**Folding six-rotor crop-spraying drone, 16 L**

**Who and why**
- A regional plant-protection service sprays small, steep or wet plots that tractors can't reach. It buys by tender, works in crews of two from pick-ups, and repairs the craft in its own depots.

**Use**
- Carries 16 L (16 kg) of liquid.
- Flies ten minutes on one battery, and sprays a full tank out in one flight.
- Full thrust at least twice the full take-off weight, for gusts and slopes.
- Flies programmed routes by satellite. The pilot has a forward view.
- Nozzles don't drip when spraying stops.

**Size and handling**
- Two people lift it: at most 25 kg with battery, tank empty.
- At most 2.7 m across with propellers turning, to start from a farm track.
- Folded, it fits a load space 1.25 m square and 1.0 m high. One person folds and opens it without tools.
- The tank is filled from cans with the battery in place, through an opening of at least 75 mm.

**Must fit**
- The service's battery packs: 44.4 V, 22 Ah, 206 x 124 x 91 mm, 5.2 kg.

**Environment**
- Sun, dust, rain and farm chemicals; hosed down after each day.

**Service**
- A damaged arm is changed at the depot with ordinary hand tools. Metric screws throughout.

**Volume and maker**
- 300 a year.
- The maker is a mid-sized equipment builder with machining, sheet-metal, welding and assembly shops. Its suppliers cover castings, forgings, extrusions, composites, plastics, rubber, springs, wiring and electronics.

## Design

**What the rotors must lift**

I budget 21 kg for the empty craft with its battery, so 37 kg at take-off. Adding up the pieces gives nearer 23.7 kg, so I size everything at 39.7 kg. Six rotors then hover at 39.7 x 9.81 / 6 = 65 N each, and twice the weight asks 130 N each. I set the peak at 147 N.

Propellers of 762 mm with their axes 815 mm from the centre leave 53 mm between neighbouring tips and span 2,392 mm. Propellers of about 865 mm on 917 mm arms would just fill the 2.7 m limit and hover on less power. Folded, though, they come to about 1,245 mm, which leaves nothing in a 1,250 mm load space.

I estimate 2.3 N m at 2,700 rpm in hover and 5.3 N m at 4,100 rpm for 147 N. An outrunner rated at 3.2 N m, 6.5 N m peak, covers both directly, so there is no gearbox to keep clean. At 100 rpm/V it turns 4,440 rpm unloaded on 44.4 V. Two 6901 bearings 30 mm apart carry the shaft, and thrust presses the lower one against its shoulder.

Hover draws about 110 A, so ten minutes at full mass takes 18.3 of the pack's 22 Ah.

**Arms that fold past the nozzles**

Folding the arms down fails on the spray gear. The nozzle tips hang 325 mm below the arm, and with the arm down they would point inward just under the tank, among its outlet hoses. So each arm folds sideways about a vertical pin 410 mm out, through 105 degrees. The hub is first turned across the arm and the blades are swung back along it. The folded plan is about 1,120 by 1,070 mm.

At peak thrust the fold sees 147 N x 0.405 m = 60 N m. A toggle latch on one side would pull at one point, while thrust and landing bend the joint in opposite directions. I use a union sleeve that draws two flat 47 mm faces together all round. Tipping about the face's edge, 60 N m pulls the sleeve with 60 / 0.0235 = 2.6 kN. A hand gives perhaps 1 kN of preload, so the sleeve has to stretch for the rest. That is a few hundredths of a millimetre, but the joint's stiffness needs a test. Hover alone pulls with 1.1 kN, so the joint works all flight long, and nylon creeps. Unless sums for fatigue and creep clear it, the sleeve must be metal. An O-ring keeps the sleeve from shaking loose. Disc springs and bronze washers in the hinge hold a folded arm by friction alone.

The arm tube is 40 mm with a 1.5 mm wall. Where it leaves the root clamp the moment is 147 x 0.671 = 99 N m, and over a section modulus of 1,680 mm³ that is 59 MPa. At the fold bolt's holes the notch makes about 3 x 43 = 129 MPa, so fatigue there must be worked out. The inner length is 6061, because the root clamp pinches it where the moment is highest. The outer length is carbon at 94 g, where aluminium would weigh 163 g.

**The body as a box**

Two 2.5 mm aluminium plates with six clamps between them form the body. At the middle of a clamp the arm's 102 N m becomes 102 / 0.0535 = 1.9 kN in the plane of each plate, shared by six M4 screws. The clamps are thus the webs of the box, and the red shell carries only the camera. The plates are laser-cut. The clamps are sawn from an extrusion, because their section is constant. Skirt and canopy are moulded in ASA with 3 degrees of draft, over foam gaskets.

**Liquid and battery on the centre line**

The tank hangs centrally, so that emptying it hardly shifts the balance. The battery lies on top of it, because below the tank it would sit under every drip. It slides in from behind up to a lip and is strapped down. The filler neck stands 225 mm ahead of the centre, clear of the battery, and its opening is 88 mm.

I have the tank rotationally moulded in HDPE. Core pins leave blind pockets for brass inserts, so no screw reaches the liquid. Slotted holes in tray, pump and meter take up the moulding's shrinkage.

The legs meet the lower plate only 125 mm from the centre line, and the tank is 180 mm to each side. Vertical legs would run through it, so they lean out 18.5 degrees to a 696 mm track. Legs, rails, skids and braces are all one 20 x 17 mm tube, sawn and cross-drilled, and joined by moulded half-shells with M5 bolts through the tubes. The tank bolts pass through the upper joints.

The nozzles hang under the side and rear motors, so the nose and camera fly ahead of the mist. The diaphragm pump bypasses at 3.5 bar. With about 2.7 bar left at the tips, an estimate, four 0.4 L/min tips pass 4 x 0.4 x √(2.7/3) = 1.5 L/min. A diaphragm valve at each nozzle shuts at low pressure.

**Propellers**

Each blade weighs about 67 g with its centre 157 mm out, so at 5,040 rpm, unloaded on a full pack, it pulls 0.067 x 0.157 x 528² = 2.9 kN. The hub is milled from 7075, with a post for each blade and a strap over both. The blades are moulded in PA6-GF30, one mould for each hand. Their necks are my least certain section, as the check says.

**Leads and hoses through moving joints**

One 10 mm sheathed cable runs inside each arm and through a 20 mm bore in the fold. Folding draws 38 mm of it, and two loose turns in the outer tube hold 55 mm. The speed controller sits in the pod, on a bottom cover that is its heat sink. The battery feeds a distribution board through a latched anti-spark plug, which is the only hard disconnect. The motors' common supply has no fuse, since a blown one would drop the craft. It relies on the battery's protection and the controllers' current limits. A short in one arm's cable, though, would burn it or trip the pack, and that would drop the craft as well. So each arm's supply has its own 80 A fuse on the distribution board. At 0.095 N m an ampere, full thrust draws 5.3 / 0.095 = 56 A, which the fuse carries. It must also blow before the pack trips. Before release, shorting an arm's cable on the bench must prove that, and a landing on five rotors must be tested. The fuses are soldered in, so a blown one asks for a soldering iron as well as a new arm.

Hoses run outside the arms. On the hinge side they bow out in folding. On the far side they lie high and slip over the joint.

**Building and mending**

Tank and side frames go together first, then the lower plate with clamps and board, then the upper plate and skirt. Each arm is built up with its pod and motor, pushed into its clamp, bolted and pinched through holes in the upper plate, and plugged in. The canopy closes the body, and propellers go on last. To change an arm, the fitter takes off four canopy screws, unplugs it, frees any hose or antenna lead, and undoes one bolt and two pinch screws. The pod is riveted and the fold halves are bonded, so a broken tube means a new arm; the motor is held by screws, and the speed controller comes off on its screwed cover.

**Check against the brief**

- 16 L: about 16.5 L to the brim by estimate; to be tested on the first tank.
- Ten minutes, tank sprayed out: to be tested in flight. By estimate 16 L takes 10.5 minutes, or 19.3 Ah even if the craft stayed at full mass.
- Thrust: 6 x 147 / 389 = 2.27 times take-off weight by estimate; to be tested, with the pack sagging. At 36 V thrust falls below 113 N a rotor, up to 2.9 times the weight with the tank empty but only 1.7 with it full, a miss. The flight controller must bar full take-offs on a low pack.
- Mass: 21 kg budgeted, 23.7 kg by adding up; under 25 kg by estimate, with little to spare, so to be weighed.
- Span 2.39 m; folded 1.12 by 1.07 m, and 0.86 m high to the antenna (limits 2.7, 1.25 and 1.0 m): met.
- Folding without tools: three turns free a sleeve, and 4.4 N swings the pod; met. An unlocked arm must not be leaned on, because the narrow hinge tongue then takes the bending; its strength is still to be calculated. No clip holds the folded arms on a rough road, so one must be added.
- Filling: 88 mm against 75, battery in place; met.
- Battery pack: 124 x 206 x 91 mm fits the tray's 148 x 208 mm, with 95 mm of height; met.
- Satellite routes and forward view: antenna, receiver and camera fitted; to be tested.
- Dripping: to be tested.
- Hosing down, dust, sun and farm chemicals: to be tested. The body is gasketed and the pods drain, but the motors are open for cooling, so their windings need sealing. The EPDM seals swell in oil-based chemicals, which call for FKM.
- Arm change with hand tools, metric screws: met, except after a short in the arm's cable. The blown fuse then needs a soldering iron as well, and that is a miss. The board must get screwed-in fuses.
- 300 a year: not shown; the moulds' cost has to be spread over that number first.
- Blade necks: 6 mm thick, they would see about 140 MPa at full thrust before the blade's own pull relieves them. That is too much for damp nylon without the relief, so they are 9 mm, which brings the bending there down to 140 x (6/9)² = 62 MPa. The blade's eye is as thick, and beyond the neck the blade thins gradually, to 7.5 mm at a radius of 93 mm and 6 mm at 120 mm, or the peak would only move there. The pull adds 1,940 / (19 x 9) = 11 MPa at 4,100 rpm. Fatigue in damp nylon isn't shown, and may ask for thicker necks. All this is by estimate, so a spin test comes before any flight.

design.py (build123d, millimetres) builds the pieces and their assembly, and ends with product, the parts list, where each made piece names the folder of its shop programs. Its other words: bodies: what moves as one, the first standing still; joins: how the copies of a body hold; joints: a tree, each at 0 in the pose drawn; stops: copies that meet at the end of a range; cables: drawn only; order: each copy with the way it comes from, and how far; show: about six seconds of the product at work; carries: the load of its use; yearly: how many are made in a year; spec: the ratings, loads, sizes and flows of such a product; drives: what moves each axis; tools: tool points with their payload; balances: it walks, flies, swims or balances. Part 1 of 4:

FILE: design.py
"""Folding six-rotor crop sprayer, 16 L. The nose points to -y; arms 1 to 6 run anticlockwise from the right one."""

import functools
import math

from build123d import *


# ---------------------------------------------------------------- axes
ARM_Z = 708  # arm axes above the floor
ROTOR_R = 815
FOLD_R = 410
ARM_ANGLES = [60 * k for k in range(6)]
ROTOR_ANGLES = [251, 351, 181, 307, 305, 250]  # parked hubs, from +x; the odd rotors turn anticlockwise
SPRAY_ARMS = [0, 1, 2, 3]
TAP_DRILL = {3: 2.5, 4: 3.3, 5: 4.2}
PITCH = {3: 0.5, 4: 0.7, 5: 0.8}
CLEAR = {3: 3.4, 4: 4.5, 5: 5.3}
CLOSE = {3: 3.1, 4: 4.1}  # holes for the cross screws and rivets that clock a piece
LEAD_IN = 0.5

# ---------------------------------------------------------------- centre body
BODY_ARM_FACE, BODY_FLAT = 160, 157  # from the centre to the faces that the arms pass, and to those between
PLATE_T = 2.5
CLAMP_W, CLAMP_H, CLAMP_WALL, CLAMP_SLIT, CLAMP_SCREW = 50, 51, 6, 4, 20
CLAMP_FROM, CLAMP_L, CLAMP_STOP, CLAMP_D, CLAMP_CORE = 92, 52, 2, 46, 34
CLAMP_RS, PINCH_RS, PINCH_Y, ACCESS_D = (98, 118, 138), (104, 132), 30, 9
LOWER_TOP = ARM_Z - CLAMP_H / 2
LOWER_Z = LOWER_TOP - PLATE_T
UPPER_Z = ARM_Z + CLAMP_H / 2
UPPER_TOP = UPPER_Z + PLATE_T
UPPER_INSET, UPPER_OPENING = 8, 160
DIAGONALS = (30, 150, 210, 330)
SHELL_T, SHELL_DRAFT, SHELL_ROUND = 2.5, 3, 6
SHELL_FILLET = SHELL_T / 2  # in the inside corners of skirt and canopy
SKIRT_FLANGE, POST_R, POST_H, ARCH_R = 15, 132, 20, 23
GASKET_T, GASKET_GAP = 3, 2  # free and squeezed
SKIRT_Z = LOWER_TOP + GASKET_GAP
SKIRT_H = UPPER_TOP - SKIRT_Z + SHELL_T
CANOPY_Z = SKIRT_Z + SKIRT_H + GASKET_GAP
CANOPY_EAVE, CANOPY_BROW, CANOPY_CROWN = 25, 42, 64  # heights over the canopy's rim
RIDGE_X, RIDGE_Y = 42, 60
WELL_D = 11
CAMERA_W, CAMERA_H, CAMERA_DEEP, CAMERA_Z, CAMERA_LAMP, CAMERA_SCREW = 96, 36, 26, 713, 34, 20
BOARD_FACE, BOARD_T, BOARD_LIFT, BOARD_POST_R, SOCKET_R = 68, 2, 8, 66, 48
BOARD_Z = LOWER_TOP + BOARD_LIFT
MAINS_PADS, MAINS_LEAD = [(-11, 56), (11, 56)], 8  # for leads of 35 mm2
XT90, XT30 = (10.4, 21.6, 10), (5.2, 10.2, 5)  # width, length, and the height of a socket's foot
XT90_PITCH, XT90_PIN, XT30_PITCH, XT30_PIN, OUTLET_ANGLES, FUSE_R = 10.9, 6, 5, 2.7, (150, 330), 56.8
ARM_FUSE, ARM_FUSE_R = (7, 12, 6), 60  # width, length and height of the fuse outside each motor socket
MAINS_Y, MAINS_W, MAINS_D, MAINS_SCREW = 134, 45, 22, 29  # battery socket in the lower plate
BUSH_AT, BUSH_D = (0, 100), 18  # where the outside leads pass the lower plate
BUSH_LEADS = [(-3.5, 0, 5), (3.5, 3, 2.5), (3.5, -3, 2.5)]  # x, y and diameter for pump, flow meter and antenna

# ---------------------------------------------------------------- arms; fold pieces lie along z, with the joint's faces at z = 0
TUBE_D, TUBE_WALL, TUBE_START = 40, 1.5, CLAMP_FROM + CLAMP_STOP
BOND, TUBE_PLAY = 0.1, 0.3  # on a diameter: between machined faces, and round stock tube, which comes within 0.15
BOOT_D, BOOT_L, BOOT_BORE, BOOT_FLATS = 70, 24, 38, (-27.5, 29.5)  # its lip is stretched over the tube
BOOT_PLUG, RUBBER_GRIP, BUNG_T = 4.5, 0.3, 10
LOOM_D, LOOM_Y = 10, -9  # the motor's cable runs beside the cross bolts
FOLD_BORE, FOLD_D, ROOT_D, TIP_D = 20, 47, 44, 45
ROOT_L, TIP_L, FOLD_WEB, ROOT_FLANGE = 98, 55, 14, 20
ROOT_BOLT, TIP_BOLT = -88, 45
THREAD_D, THREAD_PITCH, THREAD_ANGLE, THREAD_FROM, THREAD_TO = 51, 4, 30, 11, 24  # trapezoidal
BOLT_GROOVE, NUT_GROOVE = (23.75, 1.5, 6.3), (25.75, 1.8, 8.2)  # the thread's root radius, root width and start
PIN_D, PIN_L, PIN_OFF = 5, 28, 16
KNUCKLE_H, KNUCKLE_IN, TONGUE_W, FORK_W, RELIEF, CHEEK_ROOM = 6, 10, 17, 17.4, 9.8, 6.4
BRAKE_D, BRAKE_T, BRAKE_FITTED = 10, 1, 2.06  # the hinge's friction washers, and the height of its springs at 1.3 kN
BRAKE_SHIM = 0.2  # picked from none to 0.4, with fork and tongue gauged, so that the springs stand at their height
RING_BORE, RING_CORD, RING_Z, RING_GROOVE_D, RING_GROOVE_W = 44, 2, -13.5, 44.3, 2.7  # O-ring 44 x 2, squeezed 20%
FOLD_ANGLE = round(180 - 2 * math.degrees(math.atan((FOLD_D / 2 - PIN_OFF) / RELIEF)), 1)
SLEEVE_D, SLEEVE_BACK, SLEEVE_FRONT, SLEEVE_RIBS, SLEEVE_TRAVEL = 57, 26, 23, 16, 39
SLEEVE_RIM, SLEEVE_RIM_W = 62, 4
INNER_L = FOLD_R - FOLD_WEB - TUBE_START
MAST_R, MAST_D, MAST_L, MAST_FOOT, MAST_CLAMP_T, MAST_EAR = 276, 8, 105, 42, 14, 27
MAST_SOCKET, MAST_PLAY = 12, 0.05

# ---------------------------------------------------------------- pods; the origin is where the rotor's axis crosses the arm's
SOCKET_END, SOCKET_FLOOR, SOCKET_NECK, SOCKET_D = -100, -58, -62, 46
POD_D, POD_WALL, POD_LOW, DECK_TOP, DECK_T = 85, 2.5, -SOCKET_D / 2, 7, 3
EAR_D, EAR_T, EAR_GAP, EAR_BLEND, EAR_ROOT, EAR_SEAT = 7, 9, 0.5, 8.5, 2.6, 8
EAR_XS, EAR_Y = (-74, -87), 25
EAR_SCREWS = [(x, y) for x in EAR_XS for y in (-EAR_Y, EAR_Y)]
LEAD_D, LEAD_Z, LEAD_L, PHASE_AT = 13, -9.5, 4, (0, 31)
PHASE_WIRE, PHASE_R, DRAIN_D, DRAIN_R = 3.5, 2.9, 3, 36.5
COVER_D, COVER_T, COVER_SCREW_R, LUG_R, BOSS_D, BOSS_H, BOSS_Y, BOSS_RIB = 83, 4, 36.5, 4.5, 12, 4, 14, 6
LAMP_X, LAMP_SCREW, LAMP_H, RIVET_X = -53, 15, 17, -82
OUTER_L = ROTOR_R + SOCKET_FLOOR - FOLD_R - FOLD_WEB
BEARING_BORE, BEARING_D, BEARING_W, RACE_PRESS = 12, 24, 6, 0.01  # 6901 in an M7 seat
SPIGOT_D, FLANGE_D, BASE_SCREW_R, POST_TOP = 32, 49, 21, 42
BASE_LOW = DECK_TOP - DECK_T
LOWER_RACE, UPPER_RACE, SHIM_T, BELL_BOSS_D = -2, 28, 1, 23
BELL_BOSS_LOW = UPPER_RACE + BEARING_W + SHIM_T
STATOR_D, STATOR_BORE, STATOR_H, STATOR_Z, SLOTS, POLES = 75, 36, 22, 17, 36, 42
BELL_LOW, BELL_ROOF, BELL_RIM, BELL_TOP, BELL_BORE, MAGNET_TOP, MAGNET_H = 8, 43, 46, 48, 82, 40, 24
VENT_D, VENT_R = 12, 29
HEAD_D, HEAD_H, SHAFT_PRESS = 16, 2.5, 0.03
GROOVE_D, GROOVE_W, END_THREAD, END_WASHER_T = 11.5, 1.1, 11, 2
SEAM_Z, SEAM_W, SEAM_DEEP = 41.5, 1, 0.4
HUB_T, HUB_W, PIVOT_R, PIVOT_D, STOP_X, STOP_W, STRAP_T = 5, 22, 38, 8, (16.5, 26.5), 14, 3
HUB_FILLET, HUB_WASHER_T = 1, 2  # at the foot of pivots and stops; the washer under each blade clears it
HUB_SCREWS = [(x, y) for x in (-8, 8) for y in (-12, 12)]
WASHER_T, BLADE_T, BLADE_EDGE = 1.6, 9, 0.9
PIVOT_SHIM, PIVOT_FITTED = 0.5, 0.6  # the shim is picked so that the disc spring stands this high and presses with 140 N
# the chord's pitch and the camber give 64 N at 2700 rpm and 2.3 N m in hover, and 147 N at 4100 rpm and 5.3 N m
PROP_PITCH, CAMBER, TWIST_R = 325, 0.06, 100  # the blade is no steeper inside that radius
BLADE_Z = BELL_TOP + HUB_T + HUB_WASHER_T + BLADE_T / 2
STRAP_Z = BLADE_Z + BLADE_T / 2 + WASHER_T + PIVOT_SHIM + PIVOT_FITTED
BLADE_SWING = round(math.degrees(math.atan2(STOP_W / 2, STOP_X[1] - PIVOT_R) - math.asin(HUB_W / 2 / math.hypot(STOP_W / 2, STOP_X[1] - PIVOT_R))), 1)
# radius, leading edge, trailing edge, thickness, rise, share of the full twist and of the aerofoil's shape
BLADE_ROWS = [(47, 11, 11, BLADE_T, 0, 0), (54, 9.5, 9.5, BLADE_T, 0, 0.03), (61, 11, 10, BLADE_T, 0, 0.2), (74, 18, 15, BLADE_T, 0.5, 0.55),
              (93, 22, 29, 7.5, 1, 0.95), (120, 24, 30, 6, 1.5, 1), (165, 24, 27, 5, 3, 1), (230, 21, 22, 4, 4.5, 1),
              (300, 15, 17, 3, 6.5, 1), (360, 7.5, 11, 2.5, 8.5, 1), (381, 3.5, 8, 2, 9, 1)]

# ---------------------------------------------------------------- drop nozzles; the nozzle's origin is on its valve's axis
MOUNT_TOP = POD_LOW - COVER_T - BOSS_H
MOUNT_D, MOUNT_T, MOUNT_NECK, MOUNT_L, MOUNT_DEEP = 38, 3, 19, 72, 50
ROD_D, ROD_WALL, NOZZLE_Z = 14, 1, -279
NOZZLE_SEAT, NOZZLE_TOP, NOZZLE_BOLT, NOZZLE_END = 16, 36, 27, -34
NOZZLE_THREAD, NOZZLE_PITCH, NOZZLE_CORE, NOZZLE_PILOT = 18, 1.5, 8.2, 2.5  # M18 x 1.5
VALVE_THREAD, VALVE_TAPPED, VALVE_SEAT = 7.5, 10, 12.5
VALVE_D, VALVE_OUT, INLET_X, INLET_TOP = 22, -28, -14, 26
ROD_L = MOUNT_TOP - MOUNT_L + MOUNT_DEEP - NOZZLE_Z - NOZZLE_SEAT
NOZZLE_TURNS = [245, 120, 330, 70]  # where each valve looks, from its arm
TIP_CAP_D, TIP_CAP_H, TIP_CAP_BELLY, TIP_CAP_FLOOR, TIP_CAP_WINGS, TIP_STACK = 28, 27, 15, 3.5, 38, 4
TIP_CAP_FOOT, TIP_CAP_RIM, TIP_CAP_MOUTH, TIP_CAP_GRIP = 16, 23, 20, 15  # diameters at its ends, and where its thread starts

# ---------------------------------------------------------------- landing gear; heights on a leg run along it from the skid's axis
LEG_D, LEG_WALL, LEG_LEAN, LEG_Y = 20, 1.5, 18.5, 62
SKID_X, SKID_L, FOOT_D, FOOT_L, FOOT_END = 348, 490, 28, 90, 5
SKID_Z = FOOT_D / 2
LEAN = math.radians(LEG_LEAN)
LEG_TOP = (LOWER_Z - SKID_Z) / math.cos(LEAN)
LEG_TOP_X = SKID_X - LEG_TOP * math.sin(LEAN)
BRACE_AT, RAIL_AT = 104, 468
TEE_D, TEE_L, TEE_BORE, TEE_PAD, TEE_GRIP, TEE_FLOOR, BRACE_FLOOR = 27, 44, 20.1, 14, 26, 13, 17
TEE_GAP, TEE_DRAFT = 0.5, 4
BRACKET_T, BRACKET_L, BRACKET_FLOOR, BRACKET_BOLT, BRACKET_SCREW = 4, 40, 9, 25, 19
LEG_L = LEG_TOP - BRACKET_FLOOR - TEE_FLOOR
RAIL_L = 2 * (LEG_Y - TEE_FLOOR)
BRACE_L = 2 * (SKID_X - BRACE_AT * math.sin(LEAN) - BRACE_FLOOR)

# ---------------------------------------------------------------- tank
TANK_WALL, TANK_ROUND = 3, 12
TANK_TOP, TANK_WIDEST, TANK_CHIN, TANK_BILGE, TANK_LOW = 556, 434, 413, 407, 333
TANK_END, TANK_FLOOR_X, TANK_FLOOR_Y, TANK_BILGE_X, TANK_END_X, TANK_SIDE_Y = 140, 72, 85, 172, 134, 82
TANK_GAP = 26  # from a leg's axis to the tank's side
NECK_W, NECK_Y, NECK_KNEE, NECK_TOP = 110, -225, 519, 574
SHOULDER_Y, STEP_TOP, STEP_X, STEP_Y, STEP_ROUND = 124, 568, 88, (-158, -104), 16  # the front wall leans back to the shoulders
CHEEK_FOOT, CHEEK_X = 72, 101  # where the cheeks leave the front wall, at the chin and at the shoulders
MOUTH_D, MOUTH_PITCH, MOUTH_TOP, OUTLET_PITCH, NECK_LAND = 100, 6, 598, 4, 6
RIDGE_H, RIDGE_W, RIDGE_PLAY, RIDGE_END = 0.375, 0.325, 0.075, 3  # the necks' threads as shares of the pitch, and where they end
SUMP_Y, SUMP_D, SUMP_LOW, OUTLET_D, OUTLET_LOW = -20, 54, 314, 36, 300
NOTCH_W, NOTCH_TOP, CHANNEL_DEEP = 44, 368, 5
BAY_FRONT, BAY_TOP, BAY_LEAN = 22, 394, 20  # the step under the rear, where the pump hangs
FILLER_D, FILLER_H, FILLER_T, FILLER_RIBS, SEAL_T, SEAL_SQUEEZE = 107, 27, 3, 24, 2, 0.4
OUTLET_CAP_D, OUTLET_CAP_H, OUTLET_CAP_FLOOR, PORT_D, PORT_PITCH = 46, 20, 8, 13.16, 1.337  # G1/4 port
FLUTES, FLUTE_D, FLUTE_DEEP, FLUTE_H, OUTLET_SQUEEZE = 12, 8, 2, 15, 0.2  # the cap is set hand tight, at about 1.5 N m
# heat-set inserts for each thread: the flange's diameter, the pocket's diameter, and the length in it
INSERT_FLANGE, INSERT_SIZE, INSERT_ROOM = 1.2, {4: (9, 5.6, 8), 5: (14, 8, 12)}, 1.5
SPACER_L = TANK_GAP - TEE_PAD - INSERT_FLANGE
BATTERY_W, BATTERY_L, BATTERY_H = 124, 206, 91  # two 6S packs of 22 Ah, on edge
TRAY_W, TRAY_T, TRAY_FRONT, TRAY_REAR, TRAY_LIP = 148, 2, -101, 109, 16
TRAY_SCREWS = [(x, y) for x in (-42, 42) for y in (-80, 90)]
TRAY_Z = TANK_TOP + INSERT_FLANGE
SHRINK_SLOT = 4  # how much longer than wide the holes are that meet the tank's inserts
PAD_T, PAD_W, BELT_W, BELT_T, BELT_YS = 5, 36, 25, 1, (-38, 48)
BATTERY_Z = TRAY_Z + TRAY_T + PAD_T
PUMP_Y, PUMP_SCREWS, PUMP_PORT = 90, [(x, z) for x in (-31, 31) for z in (-24, 24)], -62
METER_Y, METER_SCREWS = -12, [(-11, 20), (11, -20)]
SUCTION_D, HOSE_D, TAIL_D, HOSE_GRIP = 10, 8, 6, 0.08
HOSE_DEEP = {SUCTION_D: 18, HOSE_D: 15, TAIL_D: 12}  # how far each goes into a push-in fitting

UP = (Align.CENTER, Align.CENTER, Align.MIN)
DOWN = (Align.CENTER, Align.CENTER, Align.MAX)


# ================================================================ features that several pieces share
def polar(r, angle):
    return r * math.cos(math.radians(angle)), r * math.sin(math.radians(angle))


def turned(points):
    """The solid of revolution about z of a profile of (radius, z)."""
    with BuildPart(mode=Mode.PRIVATE) as p:
        with BuildSketch(Plane.XZ) as profile:
            Polygon(*points, align=None)
        revolve(profile.sketch, Axis.Z)
    return p.part


def tapped(d, depth):
    """A blind tapped hole down from z = 0, drilled three pitches deeper."""
    core, end = TAP_DRILL[d] / 2, depth + 3 * PITCH[d]
    return turned([(0, 0), (d / 2, 0), (d / 2, -depth), (core, -depth), (core, -end), (0, -end - 0.6 * core)])


def lead_in(d, size=LEAD_IN):
    """The countersink at the mouth of a bore that runs down from z = 0."""
    return turned([(0, 0), (d / 2 + size, 0), (d / 2, -size), (0, -size)])


def facets(faces, inset):
    """The convex body behind faces of (point, outward normal), each mirrored in x and y, and moved in by inset."""
    planes = {(tuple(a * b for a, b in zip(point, (i, j, 1))), tuple(a * b for a, b in zip(normal, (i, j, 1))))
              for point, normal in faces for i in ((1, -1) if abs(normal[0]) > 1e-9 else (1,))
              for j in ((1, -1) if abs(normal[1]) > 1e-9 else (1,))}
    with BuildPart(mode=Mode.PRIVATE) as p:
        Box(600, 600, 1800)
        for point, normal in sorted(planes):
            split(bisect_by=Plane(point, z_dir=normal).offset(-inset), keep=Keep.BOTTOM)
    return p.part


def face_through(a, b, c):
    return a, tuple((Vector(b) - Vector(a)).cross(Vector(c) - Vector(a)).normalized())


def swollen(core, radius):
    """The core grown all round, so that its edges take that radius."""
    return offset(core.solid(), radius, kind=Kind.ARC, mode=Mode.PRIVATE).solid()


def shrink_slots(spots):
    """Slots for M4 screws that point at the middle of their pattern, and so take up what a moulding's shrinkage scatters."""
    middle = sum(map(Vector, spots), Vector()) / len(spots)
    with BuildSketch(mode=Mode.PRIVATE) as s:
        for x, y in spots:
            with Locations((x, y)):
                SlotCenterToCenter(SHRINK_SLOT, CLEAR[4], rotation=math.degrees(math.atan2(y - middle.Y, x - middle.X)))
    return s.sketch


def tube(d, wall, length, holes=()):
    """A sawn tube along z, with cross holes of (height, diameter, "x" or "y")."""
    with BuildPart() as p:
        with BuildSketch():
            Circle(d / 2)
            Circle(d / 2 - wall, mode=Mode.SUBTRACT)
        extrude(amount=length)
        for z, hole, way in holes:
            with Locations((0, 0, z)):
                Cylinder(hole / 2, 2 * d, rotation=(0, 90, 0) if way == "x" else (90, 0, 0), mode=Mode.SUBTRACT)
    return p.part


def ring(outside, bore, height):
    with BuildPart() as p:
        with BuildSketch():
            Circle(outside / 2)
            Circle(bore / 2, mode=Mode.SUBTRACT)
        extrude(amount=height)
    return p.part


# ================================================================ centre body
def body_outline(inset, corner):
    """The twelve-sided plan of the body."""
    face, flat = BODY_ARM_FACE - inset, BODY_FLAT - inset
    half = 2 * (flat - face * math.cos(math.radians(30)))
    with BuildSketch(mode=Mode.PRIVATE) as s:
        Polygon(*[tuple(Vector(face, y).rotate(Axis.Z, a))[:2] for a in ARM_ANGLES for y in (-half, half)], align=None)
        fillet(s.vertices(), corner)
    return s.sketch


CLAMP_HOLES = [tuple(Vector(r, y).rotate(Axis.Z, a))[:2] for a in ARM_ANGLES for r in CLAMP_RS for y in (-CLAMP_SCREW, CLAMP_SCREW)]
PINCH_SCREWS, ROOT_PIN = [(r, PINCH_Y) for r in PINCH_RS], (CLAMP_RS[1], 0)
ACCESS_HOLES = [tuple(Vector(spot).rotate(Axis.Z, a))[:2] for a in ARM_ANGLES for spot in (*PINCH_SCREWS, ROOT_PIN)]
BRACKET_HOLES = [(i * LEG_TOP_X, j * LEG_Y + y) for i in (1, -1) for j in (-1, 1) for y in (-BRACKET_SCREW, BRACKET_SCREW)]
BOARD_HOLES = [polar(BOARD_POST_R, a) for a in DIAGONALS]
MAINS_HOLES = [(x, MAINS_Y) for x in (-MAINS_SCREW, MAINS_SCREW)]
POSTS = [polar(POST_R, a) for a in DIAGONALS]
CLINCH_HOLE = 5.4


def make_lower_plate():
    with BuildPart() as p:
        with BuildSketch():
            add(body_outline(0, SHELL_ROUND))
            with Locations(*CLAMP_HOLES, *BRACKET_HOLES):
                Circle(CLEAR[4] / 2, mode=Mode.SUBTRACT)
            with Locations(*BOARD_HOLES, *MAINS_HOLES):
                Circle(CLEAR[3] / 2, mode=Mode.SUBTRACT)
            with Locations((0, MAINS_Y)):
                RectangleRounded(MAINS_W, MAINS_D, 3.5, mode=Mode.SUBTRACT)
            with Locations(BUSH_AT):
                Circle(BUSH_D / 2, mode=Mode.SUBTRACT)
        extrude(amount=PLATE_T)
    return p.part


def make_upper_plate():
    with BuildPart() as p:
        with BuildSketch():
            add(body_outline(UPPER_INSET, SHELL_ROUND))
            Circle(UPPER_OPENING / 2, mode=Mode.SUBTRACT)
            with Locations(*CLAMP_HOLES):
                Circle(CLEAR[4] / 2, mode=Mode.SUBTRACT)
            with Locations(*ACCESS_HOLES):
                Circle(ACCESS_D / 2, mode=Mode.SUBTRACT)
            with Locations(*POSTS):
                Circle(CLINCH_HOLE / 2, mode=Mode.SUBTRACT)
        extrude(amount=PLATE_T)
    return p.part


CLAMP_BORE, ROOT_BORE, CLAMP_EAR = TUBE_D + 0.05, TUBE_D + 0.2, CLAMP_SLIT / 2 + CLAMP_WALL
FLANGE_SCREWS = [(r, y) for r in CLAMP_RS for y in (-CLAMP_SCREW, CLAMP_SCREW)]


def clamp_section():
    """The extrusion: a ring with a flange for each plate, and two ears, whose slit opens as the ring is bored."""
    with BuildSketch(mode=Mode.PRIVATE) as s:
        Circle(CLAMP_D / 2)
        with GridLocations(0, CLAMP_H - CLAMP_WALL, 1, 2):
            Rectangle(CLAMP_W, CLAMP_WALL)
        Rectangle(PINCH_Y + 5, 2 * CLAMP_EAR, align=(Align.MIN, Align.CENTER))
        with Locations((TUBE_D / 2 - 0.3, 0)):
            Rectangle(CLAMP_W, CLAMP_SLIT, align=(Align.MIN, Align.CENTER), mode=Mode.SUBTRACT)
        fillet(s.vertices(), 1)
        Circle(CLAMP_CORE / 2, mode=Mode.SUBTRACT)
    return s.sketch


def on_clamp(spots, side, height=0):
    """Spots given along and across the arm, as planes of the clamp that look up (1) or down (-1)."""
    return [Plane((y, side * height, r - CLAMP_FROM), z_dir=(0, side, 0)) for r, y in spots]


def make_root_clamp():
    """Grips 50 mm of the tube, and is the web that hands the arm's 100 N m to the plates as 1.9 kN in their planes."""
    with BuildPart() as p:
        extrude(clamp_section(), amount=CLAMP_L)
        with Locations((0, 0, CLAMP_L)):
            Cylinder(ROOT_BORE / 2, CLAMP_L - CLAMP_STOP, align=DOWN, mode=Mode.SUBTRACT)
            add(lead_in(ROOT_BORE, 2 * LEAD_IN), mode=Mode.SUBTRACT)
        for side in (1, -1):
            with Locations(*on_clamp(FLANGE_SCREWS, side, CLAMP_H / 2)):
                Cylinder(2, CLAMP_WALL, align=DOWN, mode=Mode.SUBTRACT)
            for spots, passage in ((PINCH_SCREWS, CLEAR[4]), ([ROOT_PIN], CLOSE[4])):
                with Locations(*on_clamp(spots, side)):
                    Cylinder((passage if side > 0 else 4) / 2, CLAMP_H, align=UP, mode=Mode.SUBTRACT)
    return p.part


def shell_walls(rise):
    """The leaning walls of skirt and canopy, for a piece whose rim is that high over the skirt's."""
    lean = math.tan(math.radians(SHELL_DRAFT))
    return [((*polar(r, a), -rise), (*polar(1, a), lean))
            for r, a in ((BODY_ARM_FACE, 0), (BODY_FLAT, 30), (BODY_ARM_FACE, 60), (BODY_FLAT, 90))]


def skirt_body(inset):
    """The skirt's outside, or with an inset its room."""
    top = SKIRT_H - inset
    with BuildPart(mode=Mode.PRIVATE) as p:
        with BuildSketch() as rim:
            add(body_outline(inset, SHELL_ROUND))
        with BuildSketch(Plane.XY.offset(top)) as brim:
            add(body_outline(inset + top * math.tan(math.radians(SHELL_DRAFT)), SHELL_ROUND))
        loft(ruled=True)
        if inset:
            fillet(p.faces().sort_by(Axis.Z)[-1].edges(), SHELL_FILLET)
    return p.part


def skirt_opening():
    """The opening in the skirt's flange, with a tab under each canopy post."""
    with BuildSketch(mode=Mode.PRIVATE) as s:
        add(body_outline(SKIRT_FLANGE, SHELL_ROUND))
        with Locations(*[Location((*polar(POST_R + 10, a), 0), (0, 0, a)) for a in DIAGONALS]):
            SlotCenterToCenter(20, 14, mode=Mode.SUBTRACT)
        with Locations(*POSTS):
            Circle(CLEAR[4] / 2)
    return s.sketch


def arch_outline(grow):
    """The skirt's notch for an arm, about the arm's axis; it is open downward."""
    r, low = ARCH_R + grow, SKIRT_Z - ARM_Z - RUBBER_GRIP
    with BuildSketch(mode=Mode.PRIVATE) as s:
        with BuildLine():
            Polyline((-r, 1), (-r - 1, low), (r + 1, low), (r, 1))
            ThreePointArc((r, 1), (0, r), (-r, 1))
        make_face()
    return s.sketch


def skirt_arch():
    with BuildPart(mode=Mode.PRIVATE) as p:
        extrude(Pos(0, 0, ARM_Z - SKIRT_Z) * (Plane.YZ.offset(BODY_ARM_FACE - 10) * arch_outline(0)), amount=20, dir=(1, 0, 0))
    return p.part


CAMERA_SEAT = Location((0, -BODY_FLAT + (CAMERA_Z - SKIRT_Z) * math.tan(math.radians(SHELL_DRAFT)), CAMERA_Z - SKIRT_Z),
                       (90 - SHELL_DRAFT, 0, 0))
CAMERA_HOLES = [(-CAMERA_SCREW, CLEAR[3]), (0, 10), (CAMERA_SCREW, CLEAR[3])]


def skirt_moulding():
    with BuildPart() as p:
        add(skirt_body(0))
        add(skirt_body(SHELL_T), mode=Mode.SUBTRACT)
        extrude(skirt_opening(), amount=2 * SKIRT_H, mode=Mode.SUBTRACT)
        with PolarLocations(0, 6):
            add(skirt_arch(), mode=Mode.SUBTRACT)
    return p.part


def make_skirt():
    with BuildPart() as p:
        add(skirt_moulding())
        for x, d in CAMERA_HOLES:
            with Locations(CAMERA_SEAT * Pos(x, 0)):
                Cylinder(d / 2, 10, mode=Mode.SUBTRACT)
    return p.part


def gasket(outer, inner):
    """A ring of closed-cell foam between two insets of the body's outline."""
    with BuildPart() as p:
        with BuildSketch():
            add(body_outline(outer, SHELL_ROUND))
            add(body_outline(inner, SHELL_ROUND), mode=Mode.SUBTRACT)
        extrude(amount=GASKET_T)
    return p.part


def make_canopy_gasket():
    return gasket(3.6, 11)


def make_skirt_gasket():
    return gasket(0.6, 4.6)


@functools.cache
def canopy_body(inset):
    """The canopy's outside, or with an inset its room; both reach below the rim."""
    eave = BODY_ARM_FACE - 5
    brow, crown = (RIDGE_X, BODY_FLAT - 5, CANOPY_BROW), (RIDGE_X, RIDGE_Y, CANOPY_CROWN)
    roof = [((0, 0, CANOPY_CROWN), (0, 0, 1)), ((0, 0, -20), (0, 0, -1)),
            face_through(brow, (0, *brow[1:]), crown),
            face_through(crown, (RIDGE_X, 0, CANOPY_CROWN), (eave, 0, CANOPY_EAVE + 3)),
            face_through(brow, crown, (*polar(eave + 4, 46), CANOPY_EAVE))]
    return swollen(facets(shell_walls(CANOPY_Z - SKIRT_Z) + roof, SHELL_ROUND), SHELL_ROUND - inset)


WELL_FLOOR = POST_H - GASKET_GAP


def canopy_well(grow):
    """A screw well in the roof, or grown by the wall its outside."""
    low = WELL_FLOOR + SHELL_T - grow
    return turned([(0, low), (WELL_D / 2 + grow, low), (WELL_D / 2 + grow + 1.5, low + 45), (0, low + 45)])


def canopy_room():
    with BuildPart(mode=Mode.PRIVATE) as p:
        add(canopy_body(SHELL_T))
        with Locations(*POSTS):
            add(canopy_well(SHELL_T), mode=Mode.SUBTRACT)
        fillet([edge for edge in p.edges(Select.NEW) if edge.bounding_box().min.Z > WELL_FLOOR + 1], SHELL_FILLET)
    return p.part


def make_canopy():
    with BuildPart() as p:
        add(canopy_body(0))
        add(canopy_room(), mode=Mode.SUBTRACT)
        split(bisect_by=Plane.XY)
        with Locations(*POSTS):  # screw wells
            add(canopy_well(0), mode=Mode.SUBTRACT)
            Cylinder(CLEAR[4] / 2, CANOPY_CROWN, align=UP, mode=Mode.SUBTRACT)
    return p.part


BOOT_R = BODY_ARM_FACE - (ARM_Z - SKIRT_Z) * math.tan(math.radians(SHELL_DRAFT))
BOOT_SEAT = Plane.XY.rotated((-SHELL_DRAFT, 0, 0))
BOOT_INSIDE = [(0, BOOT_L), (BOOT_BORE / 2, BOOT_L), (BOOT_BORE / 2, BOOT_L - 4), (TUBE_D / 2 + 0.1, BOOT_L - 8),
               (TUBE_D / 2 + 0.5, -BOOT_PLUG), (0, -BOOT_PLUG)]


def make_arm_boot():
    """Its flange leans with the skirt's wall, and its plug is squeezed into the notch and onto the skirt's gasket."""
    with BuildPart() as p:
        add(turned([(0, -3), (BOOT_D / 2, -3), (BOOT_D / 2 - 0.3, 3), (24, 15), (22, BOOT_L), (0, BOOT_L)]))
        split(bisect_by=BOOT_SEAT)
        for y in BOOT_FLATS:
            split(bisect_by=Plane((0, y, 0), z_dir=(0, y, 2)), keep=Keep.BOTTOM)
        extrude(Plane.XY.offset(2) * arch_outline(RUBBER_GRIP), amount=BOOT_PLUG + 2, dir=(0, 0, -1), taper=1)
        add(turned(BOOT_INSIDE), mode=Mode.SUBTRACT)
    return p.part


def make_distribution_board():
    with BuildPart() as p:
        with BuildSketch() as s:
            RegularPolygon(BOARD_FACE, 6, major_radius=False, rotation=30)
            fillet(s.vertices(), 10)
            with Locations(*BOARD_HOLES):
                Circle(1.6, mode=Mode.SUBTRACT)
            with Locations(*MAINS_PADS):
                Circle(MAINS_LEAD / 2, mode=Mode.SUBTRACT)
            with PolarLocations(SOCKET_R, 6), GridLocations(0, XT90_PITCH, 1, 2):
                Circle(XT90_PIN / 2, mode=Mode.SUBTRACT)
            with PolarLocations(SOCKET_R, 2, OUTLET_ANGLES[0]), GridLocations(0, XT30_PITCH, 1, 2):
                Circle(XT30_PIN / 2, mode=Mode.SUBTRACT)
            with PolarLocations(FUSE_R, 2, OUTLET_ANGLES[0]):  # the fuse holders' pegs
                Circle(1.35, mode=Mode.SUBTRACT)
        extrude(amount=BOARD_T)
    return p.part


# ================================================================ arms
INNER_HOLES = [(r - TUBE_START, CLOSE[4], "y") for r in (ROOT_PIN[0], FOLD_R + ROOT_BOLT)]


def make_inner_tube():
    return tube(TUBE_D, TUBE_WALL, INNER_L, INNER_HOLES)


def make_outer_tube():
    """Both holes lie in one plane, and set the rotor's axis upright."""
    with BuildPart() as p:
        add(tube(TUBE_D, TUBE_WALL, OUTER_L, [(TIP_BOLT - FOLD_WEB, CLOSE[4], "y")]))
        with Locations(Plane((0, 0, OUTER_L + RIVET_X - SOCKET_FLOOR), z_dir=(0, -1, 0))):
            Cylinder(CLOSE[4] / 2, TUBE_D, align=UP, mode=Mode.SUBTRACT)
    return p.part


def make_tube_bung():
    """Keeps water that enters a folded arm out of the body."""
    with BuildPart() as p:
        with BuildSketch():
            Circle(TUBE_D / 2 - TUBE_WALL + 0.5)
            with Locations((LOOM_Y, 0)):
                Circle(LOOM_D / 2 - 0.5, mode=Mode.SUBTRACT)
        extrude(amount=BUNG_T)
    return p.part


SEAT_R, FOLD_FLARE = (TUBE_D + TUBE_PLAY) / 2, 1  # the cable's way is flared at both ends
ROOT_OUTSIDE = [(ROOT_D / 2 - 0.5, -ROOT_L), (ROOT_D / 2, 0.5 - ROOT_L), (ROOT_D / 2, -ROOT_FLANGE), (FOLD_D / 2, -ROOT_FLANGE),
                (FOLD_D / 2, KNUCKLE_H)]
ROOT_INSIDE = [(SEAT_R + 0.5, -ROOT_L), (SEAT_R, 0.5 - ROOT_L), (SEAT_R, -FOLD_WEB), (FOLD_BORE / 2 + FOLD_FLARE, -FOLD_WEB),
               (FOLD_BORE / 2, FOLD_FLARE - FOLD_WEB), (FOLD_BORE / 2, KNUCKLE_H)]
TIP_OUTSIDE = [(TIP_D / 2 - 0.5, TIP_L), (TIP_D / 2, TIP_L - 0.5), (TIP_D / 2, THREAD_TO), (FOLD_D / 2, THREAD_TO),
               (THREAD_D / 2, THREAD_TO - 2),
               (THREAD_D / 2, THREAD_FROM + 2), (FOLD_D / 2, THREAD_FROM), (FOLD_D / 2, -KNUCKLE_H)]
TIP_INSIDE = [(SEAT_R + 0.5, TIP_L), (SEAT_R, TIP_L - 0.5), (SEAT_R, FOLD_WEB), (FOLD_BORE / 2 + FOLD_FLARE, FOLD_WEB),
              (FOLD_BORE / 2, FOLD_WEB - FOLD_FLARE), (FOLD_BORE / 2, -KNUCKLE_H)]
TIP_MOUTH = [(FOLD_BORE / 2 + FOLD_FLARE, -KNUCKLE_H), (FOLD_BORE / 2 + FOLD_FLARE, 0), (FOLD_BORE / 2, FOLD_FLARE)]
FORK_BORE, TONGUE_BORE, BRAKE_BORE = PIN_D - 0.02, PIN_D + 0.05, BRAKE_D + 0.2
BRAKE_SEATS = {1: FORK_W / 2 - BRAKE_T - BRAKE_FITTED - BRAKE_SHIM, -1: FORK_W / 2 - BRAKE_T}  # floors of the tongue's two counterbores


def cross_hole(x, z, d):
    with BuildPart(mode=Mode.PRIVATE) as p:
        with Locations((x, 0, z)):
            Cylinder(d / 2, 2 * FOLD_D, rotation=(90, 0, 0))
    return p.part


def thread_groove(root, width, start, open_r, pitch=THREAD_PITCH, turns=5):
    """The turns of a trapezoidal groove, from its root out to that radius."""
    wide = width + 2 * abs(open_r - root) * math.tan(math.radians(THREAD_ANGLE / 2))
    with BuildPart(mode=Mode.PRIVATE) as p:
        with BuildLine() as path:
            Helix(pitch, pitch, root)
        with BuildSketch(Plane.XZ) as groove:
            Polygon(*sorted([(root, -width / 2), (open_r, -wide / 2)]), *sorted([(root, width / 2), (open_r, wide / 2)], reverse=True),
                    align=None)
        sweep(groove.sketch, path.wire(), is_frenet=True)
    return [Pos(0, 0, start + i * pitch) * p.part for i in range(turns)]


def make_fold_root():
    """The inner half of the fold, with the fork."""
    with BuildPart() as p:
        add(turned(ROOT_OUTSIDE + ROOT_INSIDE[::-1]))
        with Locations((KNUCKLE_IN, 0, 0)):  # joint face, which leaves the knuckles standing
            Box(FOLD_D, 2 * FOLD_D, KNUCKLE_H, align=(Align.MAX, Align.CENTER, Align.MIN), mode=Mode.SUBTRACT)
        with Locations((0, 0, -RELIEF)):  # slot for the tongue; its floor stops the folded arm
            Box(FOLD_D, FORK_W, FOLD_D, align=(Align.MIN, Align.CENTER, Align.MIN), mode=Mode.SUBTRACT)
        with BuildSketch(Plane.YZ):  # lead-in, which squeezes the hinge's springs as the tongue is pressed in
            with Locations((0, KNUCKLE_H)):
                Trapezoid(FORK_W + 2 * LEAD_IN, LEAD_IN, 45, rotation=180, align=(Align.CENTER, Align.MIN))
        extrude(amount=FOLD_D, mode=Mode.SUBTRACT)
        add([cross_hole(PIN_OFF, 0, FORK_BORE), cross_hole(0, ROOT_BOLT, CLOSE[4]), lead_in(FOLD_BORE, FOLD_FLARE)], mode=Mode.SUBTRACT)
        with Locations((0, 0, RING_Z - RING_GROOVE_W / 2)):  # groove for the O-ring that keeps the sleeve from shaking loose
            add(ring(FOLD_D + 1, RING_GROOVE_D, RING_GROOVE_W), mode=Mode.SUBTRACT)
    return p.part


def make_fold_tip():
    """The outer half of the fold, with the tongue and the sleeve's thread."""
    with BuildPart() as p:
        add(turned(TIP_OUTSIDE + TIP_INSIDE[::-1]))
        for turn in thread_groove(*BOLT_GROOVE, THREAD_D / 2 + 0.3):
            add(turn, mode=Mode.SUBTRACT)
        with Locations((KNUCKLE_IN, 0, 0)):  # joint face
            Box(FOLD_D, 2 * FOLD_D, KNUCKLE_H, align=(Align.MAX, Align.CENTER, Align.MAX), mode=Mode.SUBTRACT)
        with BuildSketch(Plane.XY.offset(RELIEF)):  # room for the fork, each side of the tongue
            with Locations((CHEEK_ROOM + FOLD_D / 2, 0)), GridLocations(0, FOLD_D + TONGUE_W, 1, 2):
                RectangleRounded(FOLD_D, FOLD_D, 2)
        extrude(amount=-FOLD_D, mode=Mode.SUBTRACT)
        add([cross_hole(PIN_OFF, 0, TONGUE_BORE), cross_hole(0, TIP_BOLT, CLOSE[4])], mode=Mode.SUBTRACT)
        add(turned([(0, -KNUCKLE_H), *TIP_MOUTH, (0, FOLD_FLARE)]), mode=Mode.SUBTRACT)
        with Locations(*[Plane((PIN_OFF, side * y, 0), z_dir=(0, side, 0)) for side, y in BRAKE_SEATS.items()]):
            Cylinder(BRAKE_BORE / 2, TONGUE_W, align=UP, mode=Mode.SUBTRACT)
    return p.part


SLEEVE_INSIDE = [(ROOT_D / 2 + 0.3, -SLEEVE_BACK), (ROOT_D / 2 + 0.2, -ROOT_FLANGE), (FOLD_D / 2 + 0.15, -ROOT_FLANGE),
                 (FOLD_D / 2 + 0.55, SLEEVE_FRONT - 1), (FOLD_D / 2 + 1.5, SLEEVE_FRONT)]
SLEEVE_RELIEF = 6


def sleeve_moulding():
    r = SLEEVE_D / 2
    with BuildPart(mode=Mode.PRIVATE) as p:
        add(turned([(r - 2.5, -SLEEVE_BACK), (r - 0.7, 3 - SLEEVE_BACK), (r, SLEEVE_FRONT - SLEEVE_RIM_W),
                    (SLEEVE_RIM / 2 - 0.1, SLEEVE_FRONT - SLEEVE_RIM_W), (SLEEVE_RIM / 2, SLEEVE_FRONT), *SLEEVE_INSIDE[::-1]]))
        with BuildPart(mode=Mode.PRIVATE) as rib:
            for z, x, size in ((5 - SLEEVE_BACK, r - 1, 1.2), (SLEEVE_FRONT, r - 0.7, 1.9)):
                with BuildSketch(Plane.XY.offset(z)):
                    with Locations((x, 0)):
                        Circle(size)
            loft()
        with PolarLocations(0, SLEEVE_RIBS):
            add(rib.part)
    return p.part


def make_lock_sleeve():
    """A union nut: its lip bears behind the root's flange, and its thread draws the tip against the root."""
    with BuildPart() as p:
        add(sleeve_moulding())
        with Locations((0, 0, THREAD_FROM - 1)):
            Cylinder(NUT_GROOVE[0] + 0.15, SLEEVE_RELIEF, align=DOWN, mode=Mode.SUBTRACT)
        for turn in thread_groove(*NUT_GROOVE, FOLD_D / 2):
            add(turn, mode=Mode.SUBTRACT)
    return p.part


MAST_SLIT, MAST_EAR_T = 3, 5.5
MAST_HOLES = (MAST_SOCKET / 2, MAST_L - MAST_SOCKET / 2)


def mast_clamp_outline():
    with BuildSketch(mode=Mode.PRIVATE) as s:
        Circle(TUBE_D / 2 + 2.5)
        Rectangle(MAST_CLAMP_T, MAST_FOOT, align=(Align.CENTER, Align.MIN))
        Rectangle(MAST_EAR + 4, MAST_SLIT + 2 * MAST_EAR_T, align=(Align.MIN, Align.CENTER))
        fillet(s.vertices().filter_by(lambda v: math.hypot(v.X, v.Y) < TUBE_D / 2 + 3 and (v.X > -8 and v.Y > -8)), 3.5)
    return s.sketch


def mast_socket():
    """The hollow for one end of the mast, down from z = 0, with its screw's hole toward +x."""
    with BuildPart(mode=Mode.PRIVATE) as p:
        Cylinder((MAST_D + MAST_PLAY) / 2, MAST_SOCKET, align=DOWN)
        add(lead_in(MAST_D + MAST_PLAY))
        with Locations(Plane((0, 0, -MAST_SOCKET / 2), z_dir=(1, 0, 0))):
            Cylinder(CLOSE[3] / 2, MAST_CLAMP_T / 2, align=UP)
    return p.part


def make_mast_clamp():
    with BuildPart() as p:
        with BuildSketch():
            add(mast_clamp_outline())
            Circle(CLAMP_BORE / 2, mode=Mode.SUBTRACT)
            Rectangle(TUBE_D, MAST_SLIT, align=(Align.MIN, Align.CENTER), mode=Mode.SUBTRACT)
        extrude(amount=MAST_CLAMP_T / 2, both=True)
        with Locations(Plane((0, MAST_FOOT, 0), x_dir=(-1, 0, 0), z_dir=(0, 1, 0))):
            add(mast_socket(), mode=Mode.SUBTRACT)
        for side in (1, -1):
            with Locations(Plane((MAST_EAR + 0.5, 0, 0), z_dir=(0, side, 0))):
                Cylinder((CLEAR[3] if side > 0 else 3) / 2, TUBE_D, align=UP, mode=Mode.SUBTRACT)
    return p.part


def make_antenna_mast():
    """A screw at each end draws it against its socket, and sets the compass on the nose; its first mode is near 150 Hz."""
    with BuildPart() as p:
        Cylinder(MAST_D / 2, MAST_L, align=UP)
        add([cross_hole(0, z, 3) for z in MAST_HOLES], mode=Mode.SUBTRACT)
    return p.part


# ================================================================ pods and propellers
COVER_HOLES = [polar(COVER_SCREW_R, a) for a in (45, 135, 225, 315)]
BASE_HOLES = [polar(BASE_SCREW_R, a) for a in (60, 180, 300)]
LAMP_HOLES = [(LAMP_X, y) for y in (-LAMP_SCREW, LAMP_SCREW)]
POD_THREAD, LAMP_WIRE, NECK_BLEND = 7, 6, 10
EAR_W = 2 * EAR_Y + EAR_D + 1


def socket_plan():
    """The socket seen from above: as wide as its ring, with an ear for each screw."""
    with BuildSketch(mode=Mode.PRIVATE) as s:
        Rectangle(-SOCKET_END, SOCKET_D, align=(Align.MAX, Align.CENTER))
        with Locations(*EAR_SCREWS):
            Circle(EAR_D / 2)
        fillet(s.vertices().filter_by(lambda v: SOCKET_END + 1 < v.X < -1 and abs(abs(v.Y) - SOCKET_D / 2) < 0.01), EAR_ROOT)
    return s.sketch


def pod_plan(neck):
    """The tub, blended into that neck."""
    with BuildSketch(mode=Mode.PRIVATE) as s:
        Circle(POD_D / 2)
        add(neck)
        fillet(s.vertices().filter_by(lambda v: SOCKET_NECK < v.X < 0), NECK_BLEND)
    return s.sketch


def pod_pocket():
    """The speed controller's room, with a lug for each cover screw."""
    with BuildSketch(mode=Mode.PRIVATE) as s:
        Circle(POD_D / 2 - POD_WALL)
        with Locations(*COVER_HOLES):
            Circle(LUG_R, mode=Mode.SUBTRACT)
        fillet(s.vertices().filter_by(lambda v: abs(v.Y) > 10 and abs(v.X) > 10 and math.hypot(v.X, v.Y) > POD_D / 2 - POD_WALL - 0.01), LUG_R)
    return s.sketch


def socket_section():
    """Half of the split socket with its ears, seen along the arm."""
    with BuildSketch(mode=Mode.PRIVATE) as s:
        Circle(SOCKET_D / 2)
        Rectangle(EAR_W, 2 * EAR_T)
        fillet(s.vertices().filter_by(lambda v: abs(v.X) < SOCKET_D / 2 and v.Y > 0), EAR_BLEND)
        split(bisect_by=Plane.XZ.offset(-EAR_GAP), keep=Keep.BOTTOM)
    return s.sketch


def make_pod_mount():
    """The motor's deck, the controller's tub and the lower half of the tube socket."""
    with BuildPart() as p:
        extrude(Plane((SOCKET_NECK, 0, 0), x_dir=(0, 1, 0), z_dir=(-1, 0, 0)) * socket_section(), amount=SOCKET_NECK - SOCKET_END,
                dir=(-1, 0, 0))
        with Locations((SOCKET_NECK, 0, -EAR_GAP)):
            Box(2 * POD_D, 2 * POD_D, SOCKET_D, align=(Align.MIN, Align.CENTER, Align.MAX))
        extrude(Plane.XY.offset(POD_LOW) * pod_plan(socket_plan()), amount=-POD_LOW, mode=Mode.INTERSECT)
        with Locations((0, 0, POD_LOW)):
            Cylinder(POD_D / 2, DECK_TOP - POD_LOW, align=UP)
        with Locations(Plane((SOCKET_FLOOR, 0, 0), z_dir=(-1, 0, 0))):
            Cylinder(CLAMP_BORE / 2, SOCKET_FLOOR - SOCKET_END, align=UP, mode=Mode.SUBTRACT)
        extrude(Plane.XY.offset(POD_LOW) * pod_pocket(), amount=BASE_LOW - POD_LOW, mode=Mode.SUBTRACT)
        with Locations(Plane((SOCKET_FLOOR, 0, LEAD_Z), z_dir=(1, 0, 0))):
            Cylinder(LEAD_D / 2, 20, align=UP, mode=Mode.SUBTRACT)
        with BuildSketch(Plane.XY.offset(BASE_LOW)):
            Circle(SPIGOT_D / 2)
            with Locations(*BASE_HOLES):
                Circle(CLEAR[3] / 2)
            with Locations(PHASE_AT):
                Circle(LEAD_D / 2)
        extrude(amount=DECK_T, mode=Mode.SUBTRACT)
        with Locations(*EAR_SCREWS):
            Cylinder(1.5, SOCKET_D, align=DOWN, mode=Mode.SUBTRACT)
        with Locations(*[Plane((x, y, POD_LOW), z_dir=(0, 0, -1)) for x, y in COVER_HOLES + LAMP_HOLES]):
            add(tapped(3, POD_THREAD), mode=Mode.SUBTRACT)
        with Locations((LAMP_X, 0, LEAD_Z)):
            Cylinder(LAMP_WIRE / 2, SOCKET_D, align=DOWN, mode=Mode.SUBTRACT)
        with Locations((RIVET_X, 0)):
            Cylinder(CLOSE[4] / 2, SOCKET_D, align=DOWN, mode=Mode.SUBTRACT)
    return p.part


CAP_END, EAR_SPOT = SOCKET_FLOOR + 2, 8


def make_pod_clamp():
    """The upper half of the tube socket, closed toward the motor."""
    with BuildPart() as p:
        extrude(Plane.YZ.offset(SOCKET_END) * socket_section(), amount=CAP_END - SOCKET_END, dir=(1, 0, 0))
        extrude(socket_plan(), amount=SOCKET_D, mode=Mode.INTERSECT)
        with Locations(Plane((SOCKET_FLOOR, 0, 0), z_dir=(-1, 0, 0))):
            Cylinder(CLAMP_BORE / 2, SOCKET_FLOOR - SOCKET_END, align=UP, mode=Mode.SUBTRACT)
        with Locations(*[(x, y, EAR_SEAT) for x, y in EAR_SCREWS]):
            Cylinder(EAR_SPOT / 2, SOCKET_D, align=UP, mode=Mode.SUBTRACT)
            Cylinder(CLEAR[3] / 2, SOCKET_D, align=DOWN, mode=Mode.SUBTRACT)
    return p.part


COVER_CHAMFER = 2
BOSSES = [(0, -BOSS_Y), (0, BOSS_Y)]
DRAINS = [polar(DRAIN_R, a) for a in (0, 90, 180, 270)]


def cover_bosses():
    with BuildSketch(mode=Mode.PRIVATE) as s:
        Rectangle(BOSS_RIB, 2 * BOSS_Y)
        with Locations(*BOSSES):
            Circle(BOSS_D / 2)
        fillet(s.vertices().filter_by(lambda v: abs(abs(v.X) - BOSS_RIB / 2) < 0.01), 6.5)
    return s.sketch


def make_pod_cover():
    """The speed controller's heat sink, with two bosses for a drop rod, and holes that drain the tub."""
    with BuildPart() as p:
        Cylinder(COVER_D / 2, COVER_T, align=DOWN)
        chamfer(p.edges().sort_by(Axis.Z)[0], COVER_CHAMFER)
        extrude(cover_bosses(), amount=-COVER_T - BOSS_H)
        for holes, d in ((BOSSES, 3), (COVER_HOLES, CLEAR[3]), (DRAINS, DRAIN_D)):
            with Locations(*holes):
                Cylinder(d / 2, COVER_T + BOSS_H, align=DOWN, mode=Mode.SUBTRACT)
    return p.part


SPIGOT_R, POST_RADIUS, RACE_R, BASE_BORE = SPIGOT_D / 2 - 0.025, (STATOR_BORE - BOND) / 2, (BEARING_D - RACE_PRESS) / 2, 21
SLIP_R, SLIP_FLOOR = BEARING_D / 2 + 0.015, UPPER_RACE - 0.1

BASE_OUTSIDE = [(SPIGOT_R - 0.5, LOWER_RACE), (SPIGOT_R, LOWER_RACE + 0.5), (SPIGOT_R, DECK_TOP), (FLANGE_D / 2, DECK_TOP),
                (FLANGE_D / 2, STATOR_Z), (POST_RADIUS, STATOR_Z), (POST_RADIUS, POST_TOP - 0.5), (POST_RADIUS - 0.5, POST_TOP)]
BASE_INSIDE = [(RACE_R + 0.4, LOWER_RACE), (RACE_R, LOWER_RACE + 0.4), (RACE_R, LOWER_RACE + BEARING_W),
               (BASE_BORE / 2, LOWER_RACE + BEARING_W), (BASE_BORE / 2, SLIP_FLOOR), (SLIP_R, SLIP_FLOOR),
               (SLIP_R, UPPER_RACE + BEARING_W), (SLIP_R + LEAD_IN, UPPER_RACE + BEARING_W + LEAD_IN), (SLIP_R + LEAD_IN, POST_TOP)]


def make_motor_base():
    """Carries the stator and both bearings: the lower is pressed against its shoulder, the upper finds its own height and is bonded."""
    with BuildPart() as p:
        add(turned(BASE_OUTSIDE + BASE_INSIDE[::-1]))
        with Locations(*BASE_HOLES):
            Cylinder(1.5, STATOR_Z, align=UP, mode=Mode.SUBTRACT)
    return p.part


BELL_OUTSIDE = [(POD_D / 2, BELL_LOW), (POD_D / 2, BELL_RIM - 1), (POD_D / 2 - 1, BELL_RIM), (20, BELL_TOP)]
BELL_INSIDE = [(BELL_BORE / 2 + 0.4, BELL_LOW), (BELL_BORE / 2, BELL_LOW + 0.4), (BELL_BORE / 2, MAGNET_TOP),
               (BELL_BORE / 2 - 1, MAGNET_TOP), (BELL_BORE / 2 - 1, BELL_ROOF),
               (BELL_BOSS_D / 2, BELL_ROOF), (BELL_BOSS_D / 2, BELL_BOSS_LOW),
               (BEARING_BORE / 2, BELL_BOSS_LOW), (BEARING_BORE / 2, BELL_TOP - 0.4), (BEARING_BORE / 2 + 0.4, BELL_TOP)]
VENTS = [polar(VENT_R, a + 30) for a in ARM_ANGLES]


def make_motor_bell():
    """Its boss grips a diameter's length of the shaft."""
    with BuildPart() as p:
        add(turned(BELL_OUTSIDE + BELL_INSIDE[::-1]))
        with Locations((0, 0, SEAM_Z)):
            add(ring(POD_D + 1, POD_D - 2 * SEAM_DEEP, SEAM_W), mode=Mode.SUBTRACT)
        with BuildSketch(Plane.XY.offset(BELL_ROOF)):
            with Locations(*HUB_SCREWS):
                Circle(1.5)
            with Locations(*VENTS):
                Circle(VENT_D / 2)
        extrude(amount=BELL_TOP - BELL_ROOF, mode=Mode.SUBTRACT)
    return p.part


SHAFT_END, JOURNAL_D = LOWER_RACE + 0.5, BEARING_BORE - 0.01  # g6; it ends short, so that its screw clamps the inner rings


def shaft_profile(stock=0.0):
    """From the lower end up; stock is what grinding takes off the seats."""
    r, seat, head, top = JOURNAL_D / 2 + stock, (BEARING_BORE + SHAFT_PRESS) / 2 + stock, HEAD_D / 2 - 0.03, BELL_TOP + HEAD_H
    return [(r - 0.5 - stock, SHAFT_END), (r, SHAFT_END + 0.5 + stock), (r, BELL_BOSS_LOW), (seat, BELL_BOSS_LOW),
            (seat, BELL_TOP - GROOVE_W), (GROOVE_D / 2, BELL_TOP - GROOVE_W), (GROOVE_D / 2, BELL_TOP),
            (head, BELL_TOP), (head, top - LEAD_IN), (head - LEAD_IN, top)]


def make_motor_shaft():
    """Its head centres the hub."""
    with BuildPart() as p:
        add(turned([(0, SHAFT_END), *shaft_profile(), (0, BELL_TOP + HEAD_H)]))
        with Locations(Plane((0, 0, SHAFT_END), z_dir=(0, 0, -1))):
            add(tapped(5, END_THREAD), mode=Mode.SUBTRACT)
    return p.part


RACE_SPACER = (15.5, BEARING_BORE + 0.1, UPPER_RACE - LOWER_RACE - BEARING_W)


def make_bearing_spacer():
    """Takes the end screw's force past the balls."""
    return ring(*RACE_SPACER)


PIVOTS = [(-PIVOT_R, 0), (PIVOT_R, 0)]
# the pivot screws are tightened to 2.5 N m on the pivots' ends; a disc spring on each blade holds the strap up against their washers
HUB_H = STRAP_Z + STRAP_T - BELL_TOP
STOP_H = HUB_H - STRAP_T - 0.2


def hub_plan():
    with BuildSketch(mode=Mode.PRIVATE) as s:
        SlotCenterToCenter(2 * PIVOT_R, HUB_W)
        RectangleRounded(25, 34, 2.4)
        fillet(s.vertices().filter_by(lambda v: abs(abs(v.Y) - HUB_W / 2) < 0.01 and abs(v.X) < 20), 3.5)
    return s.sketch


def hub_posts():
    """The two blade stops and the two pivots."""
    with BuildSketch(mode=Mode.PRIVATE) as s:
        with GridLocations(sum(STOP_X), 0, 2, 1):
            Rectangle(STOP_X[1] - STOP_X[0], STOP_W)
        with Locations(*PIVOTS):
            Circle(PIVOT_D / 2 - 0.05)
    return s.sketch
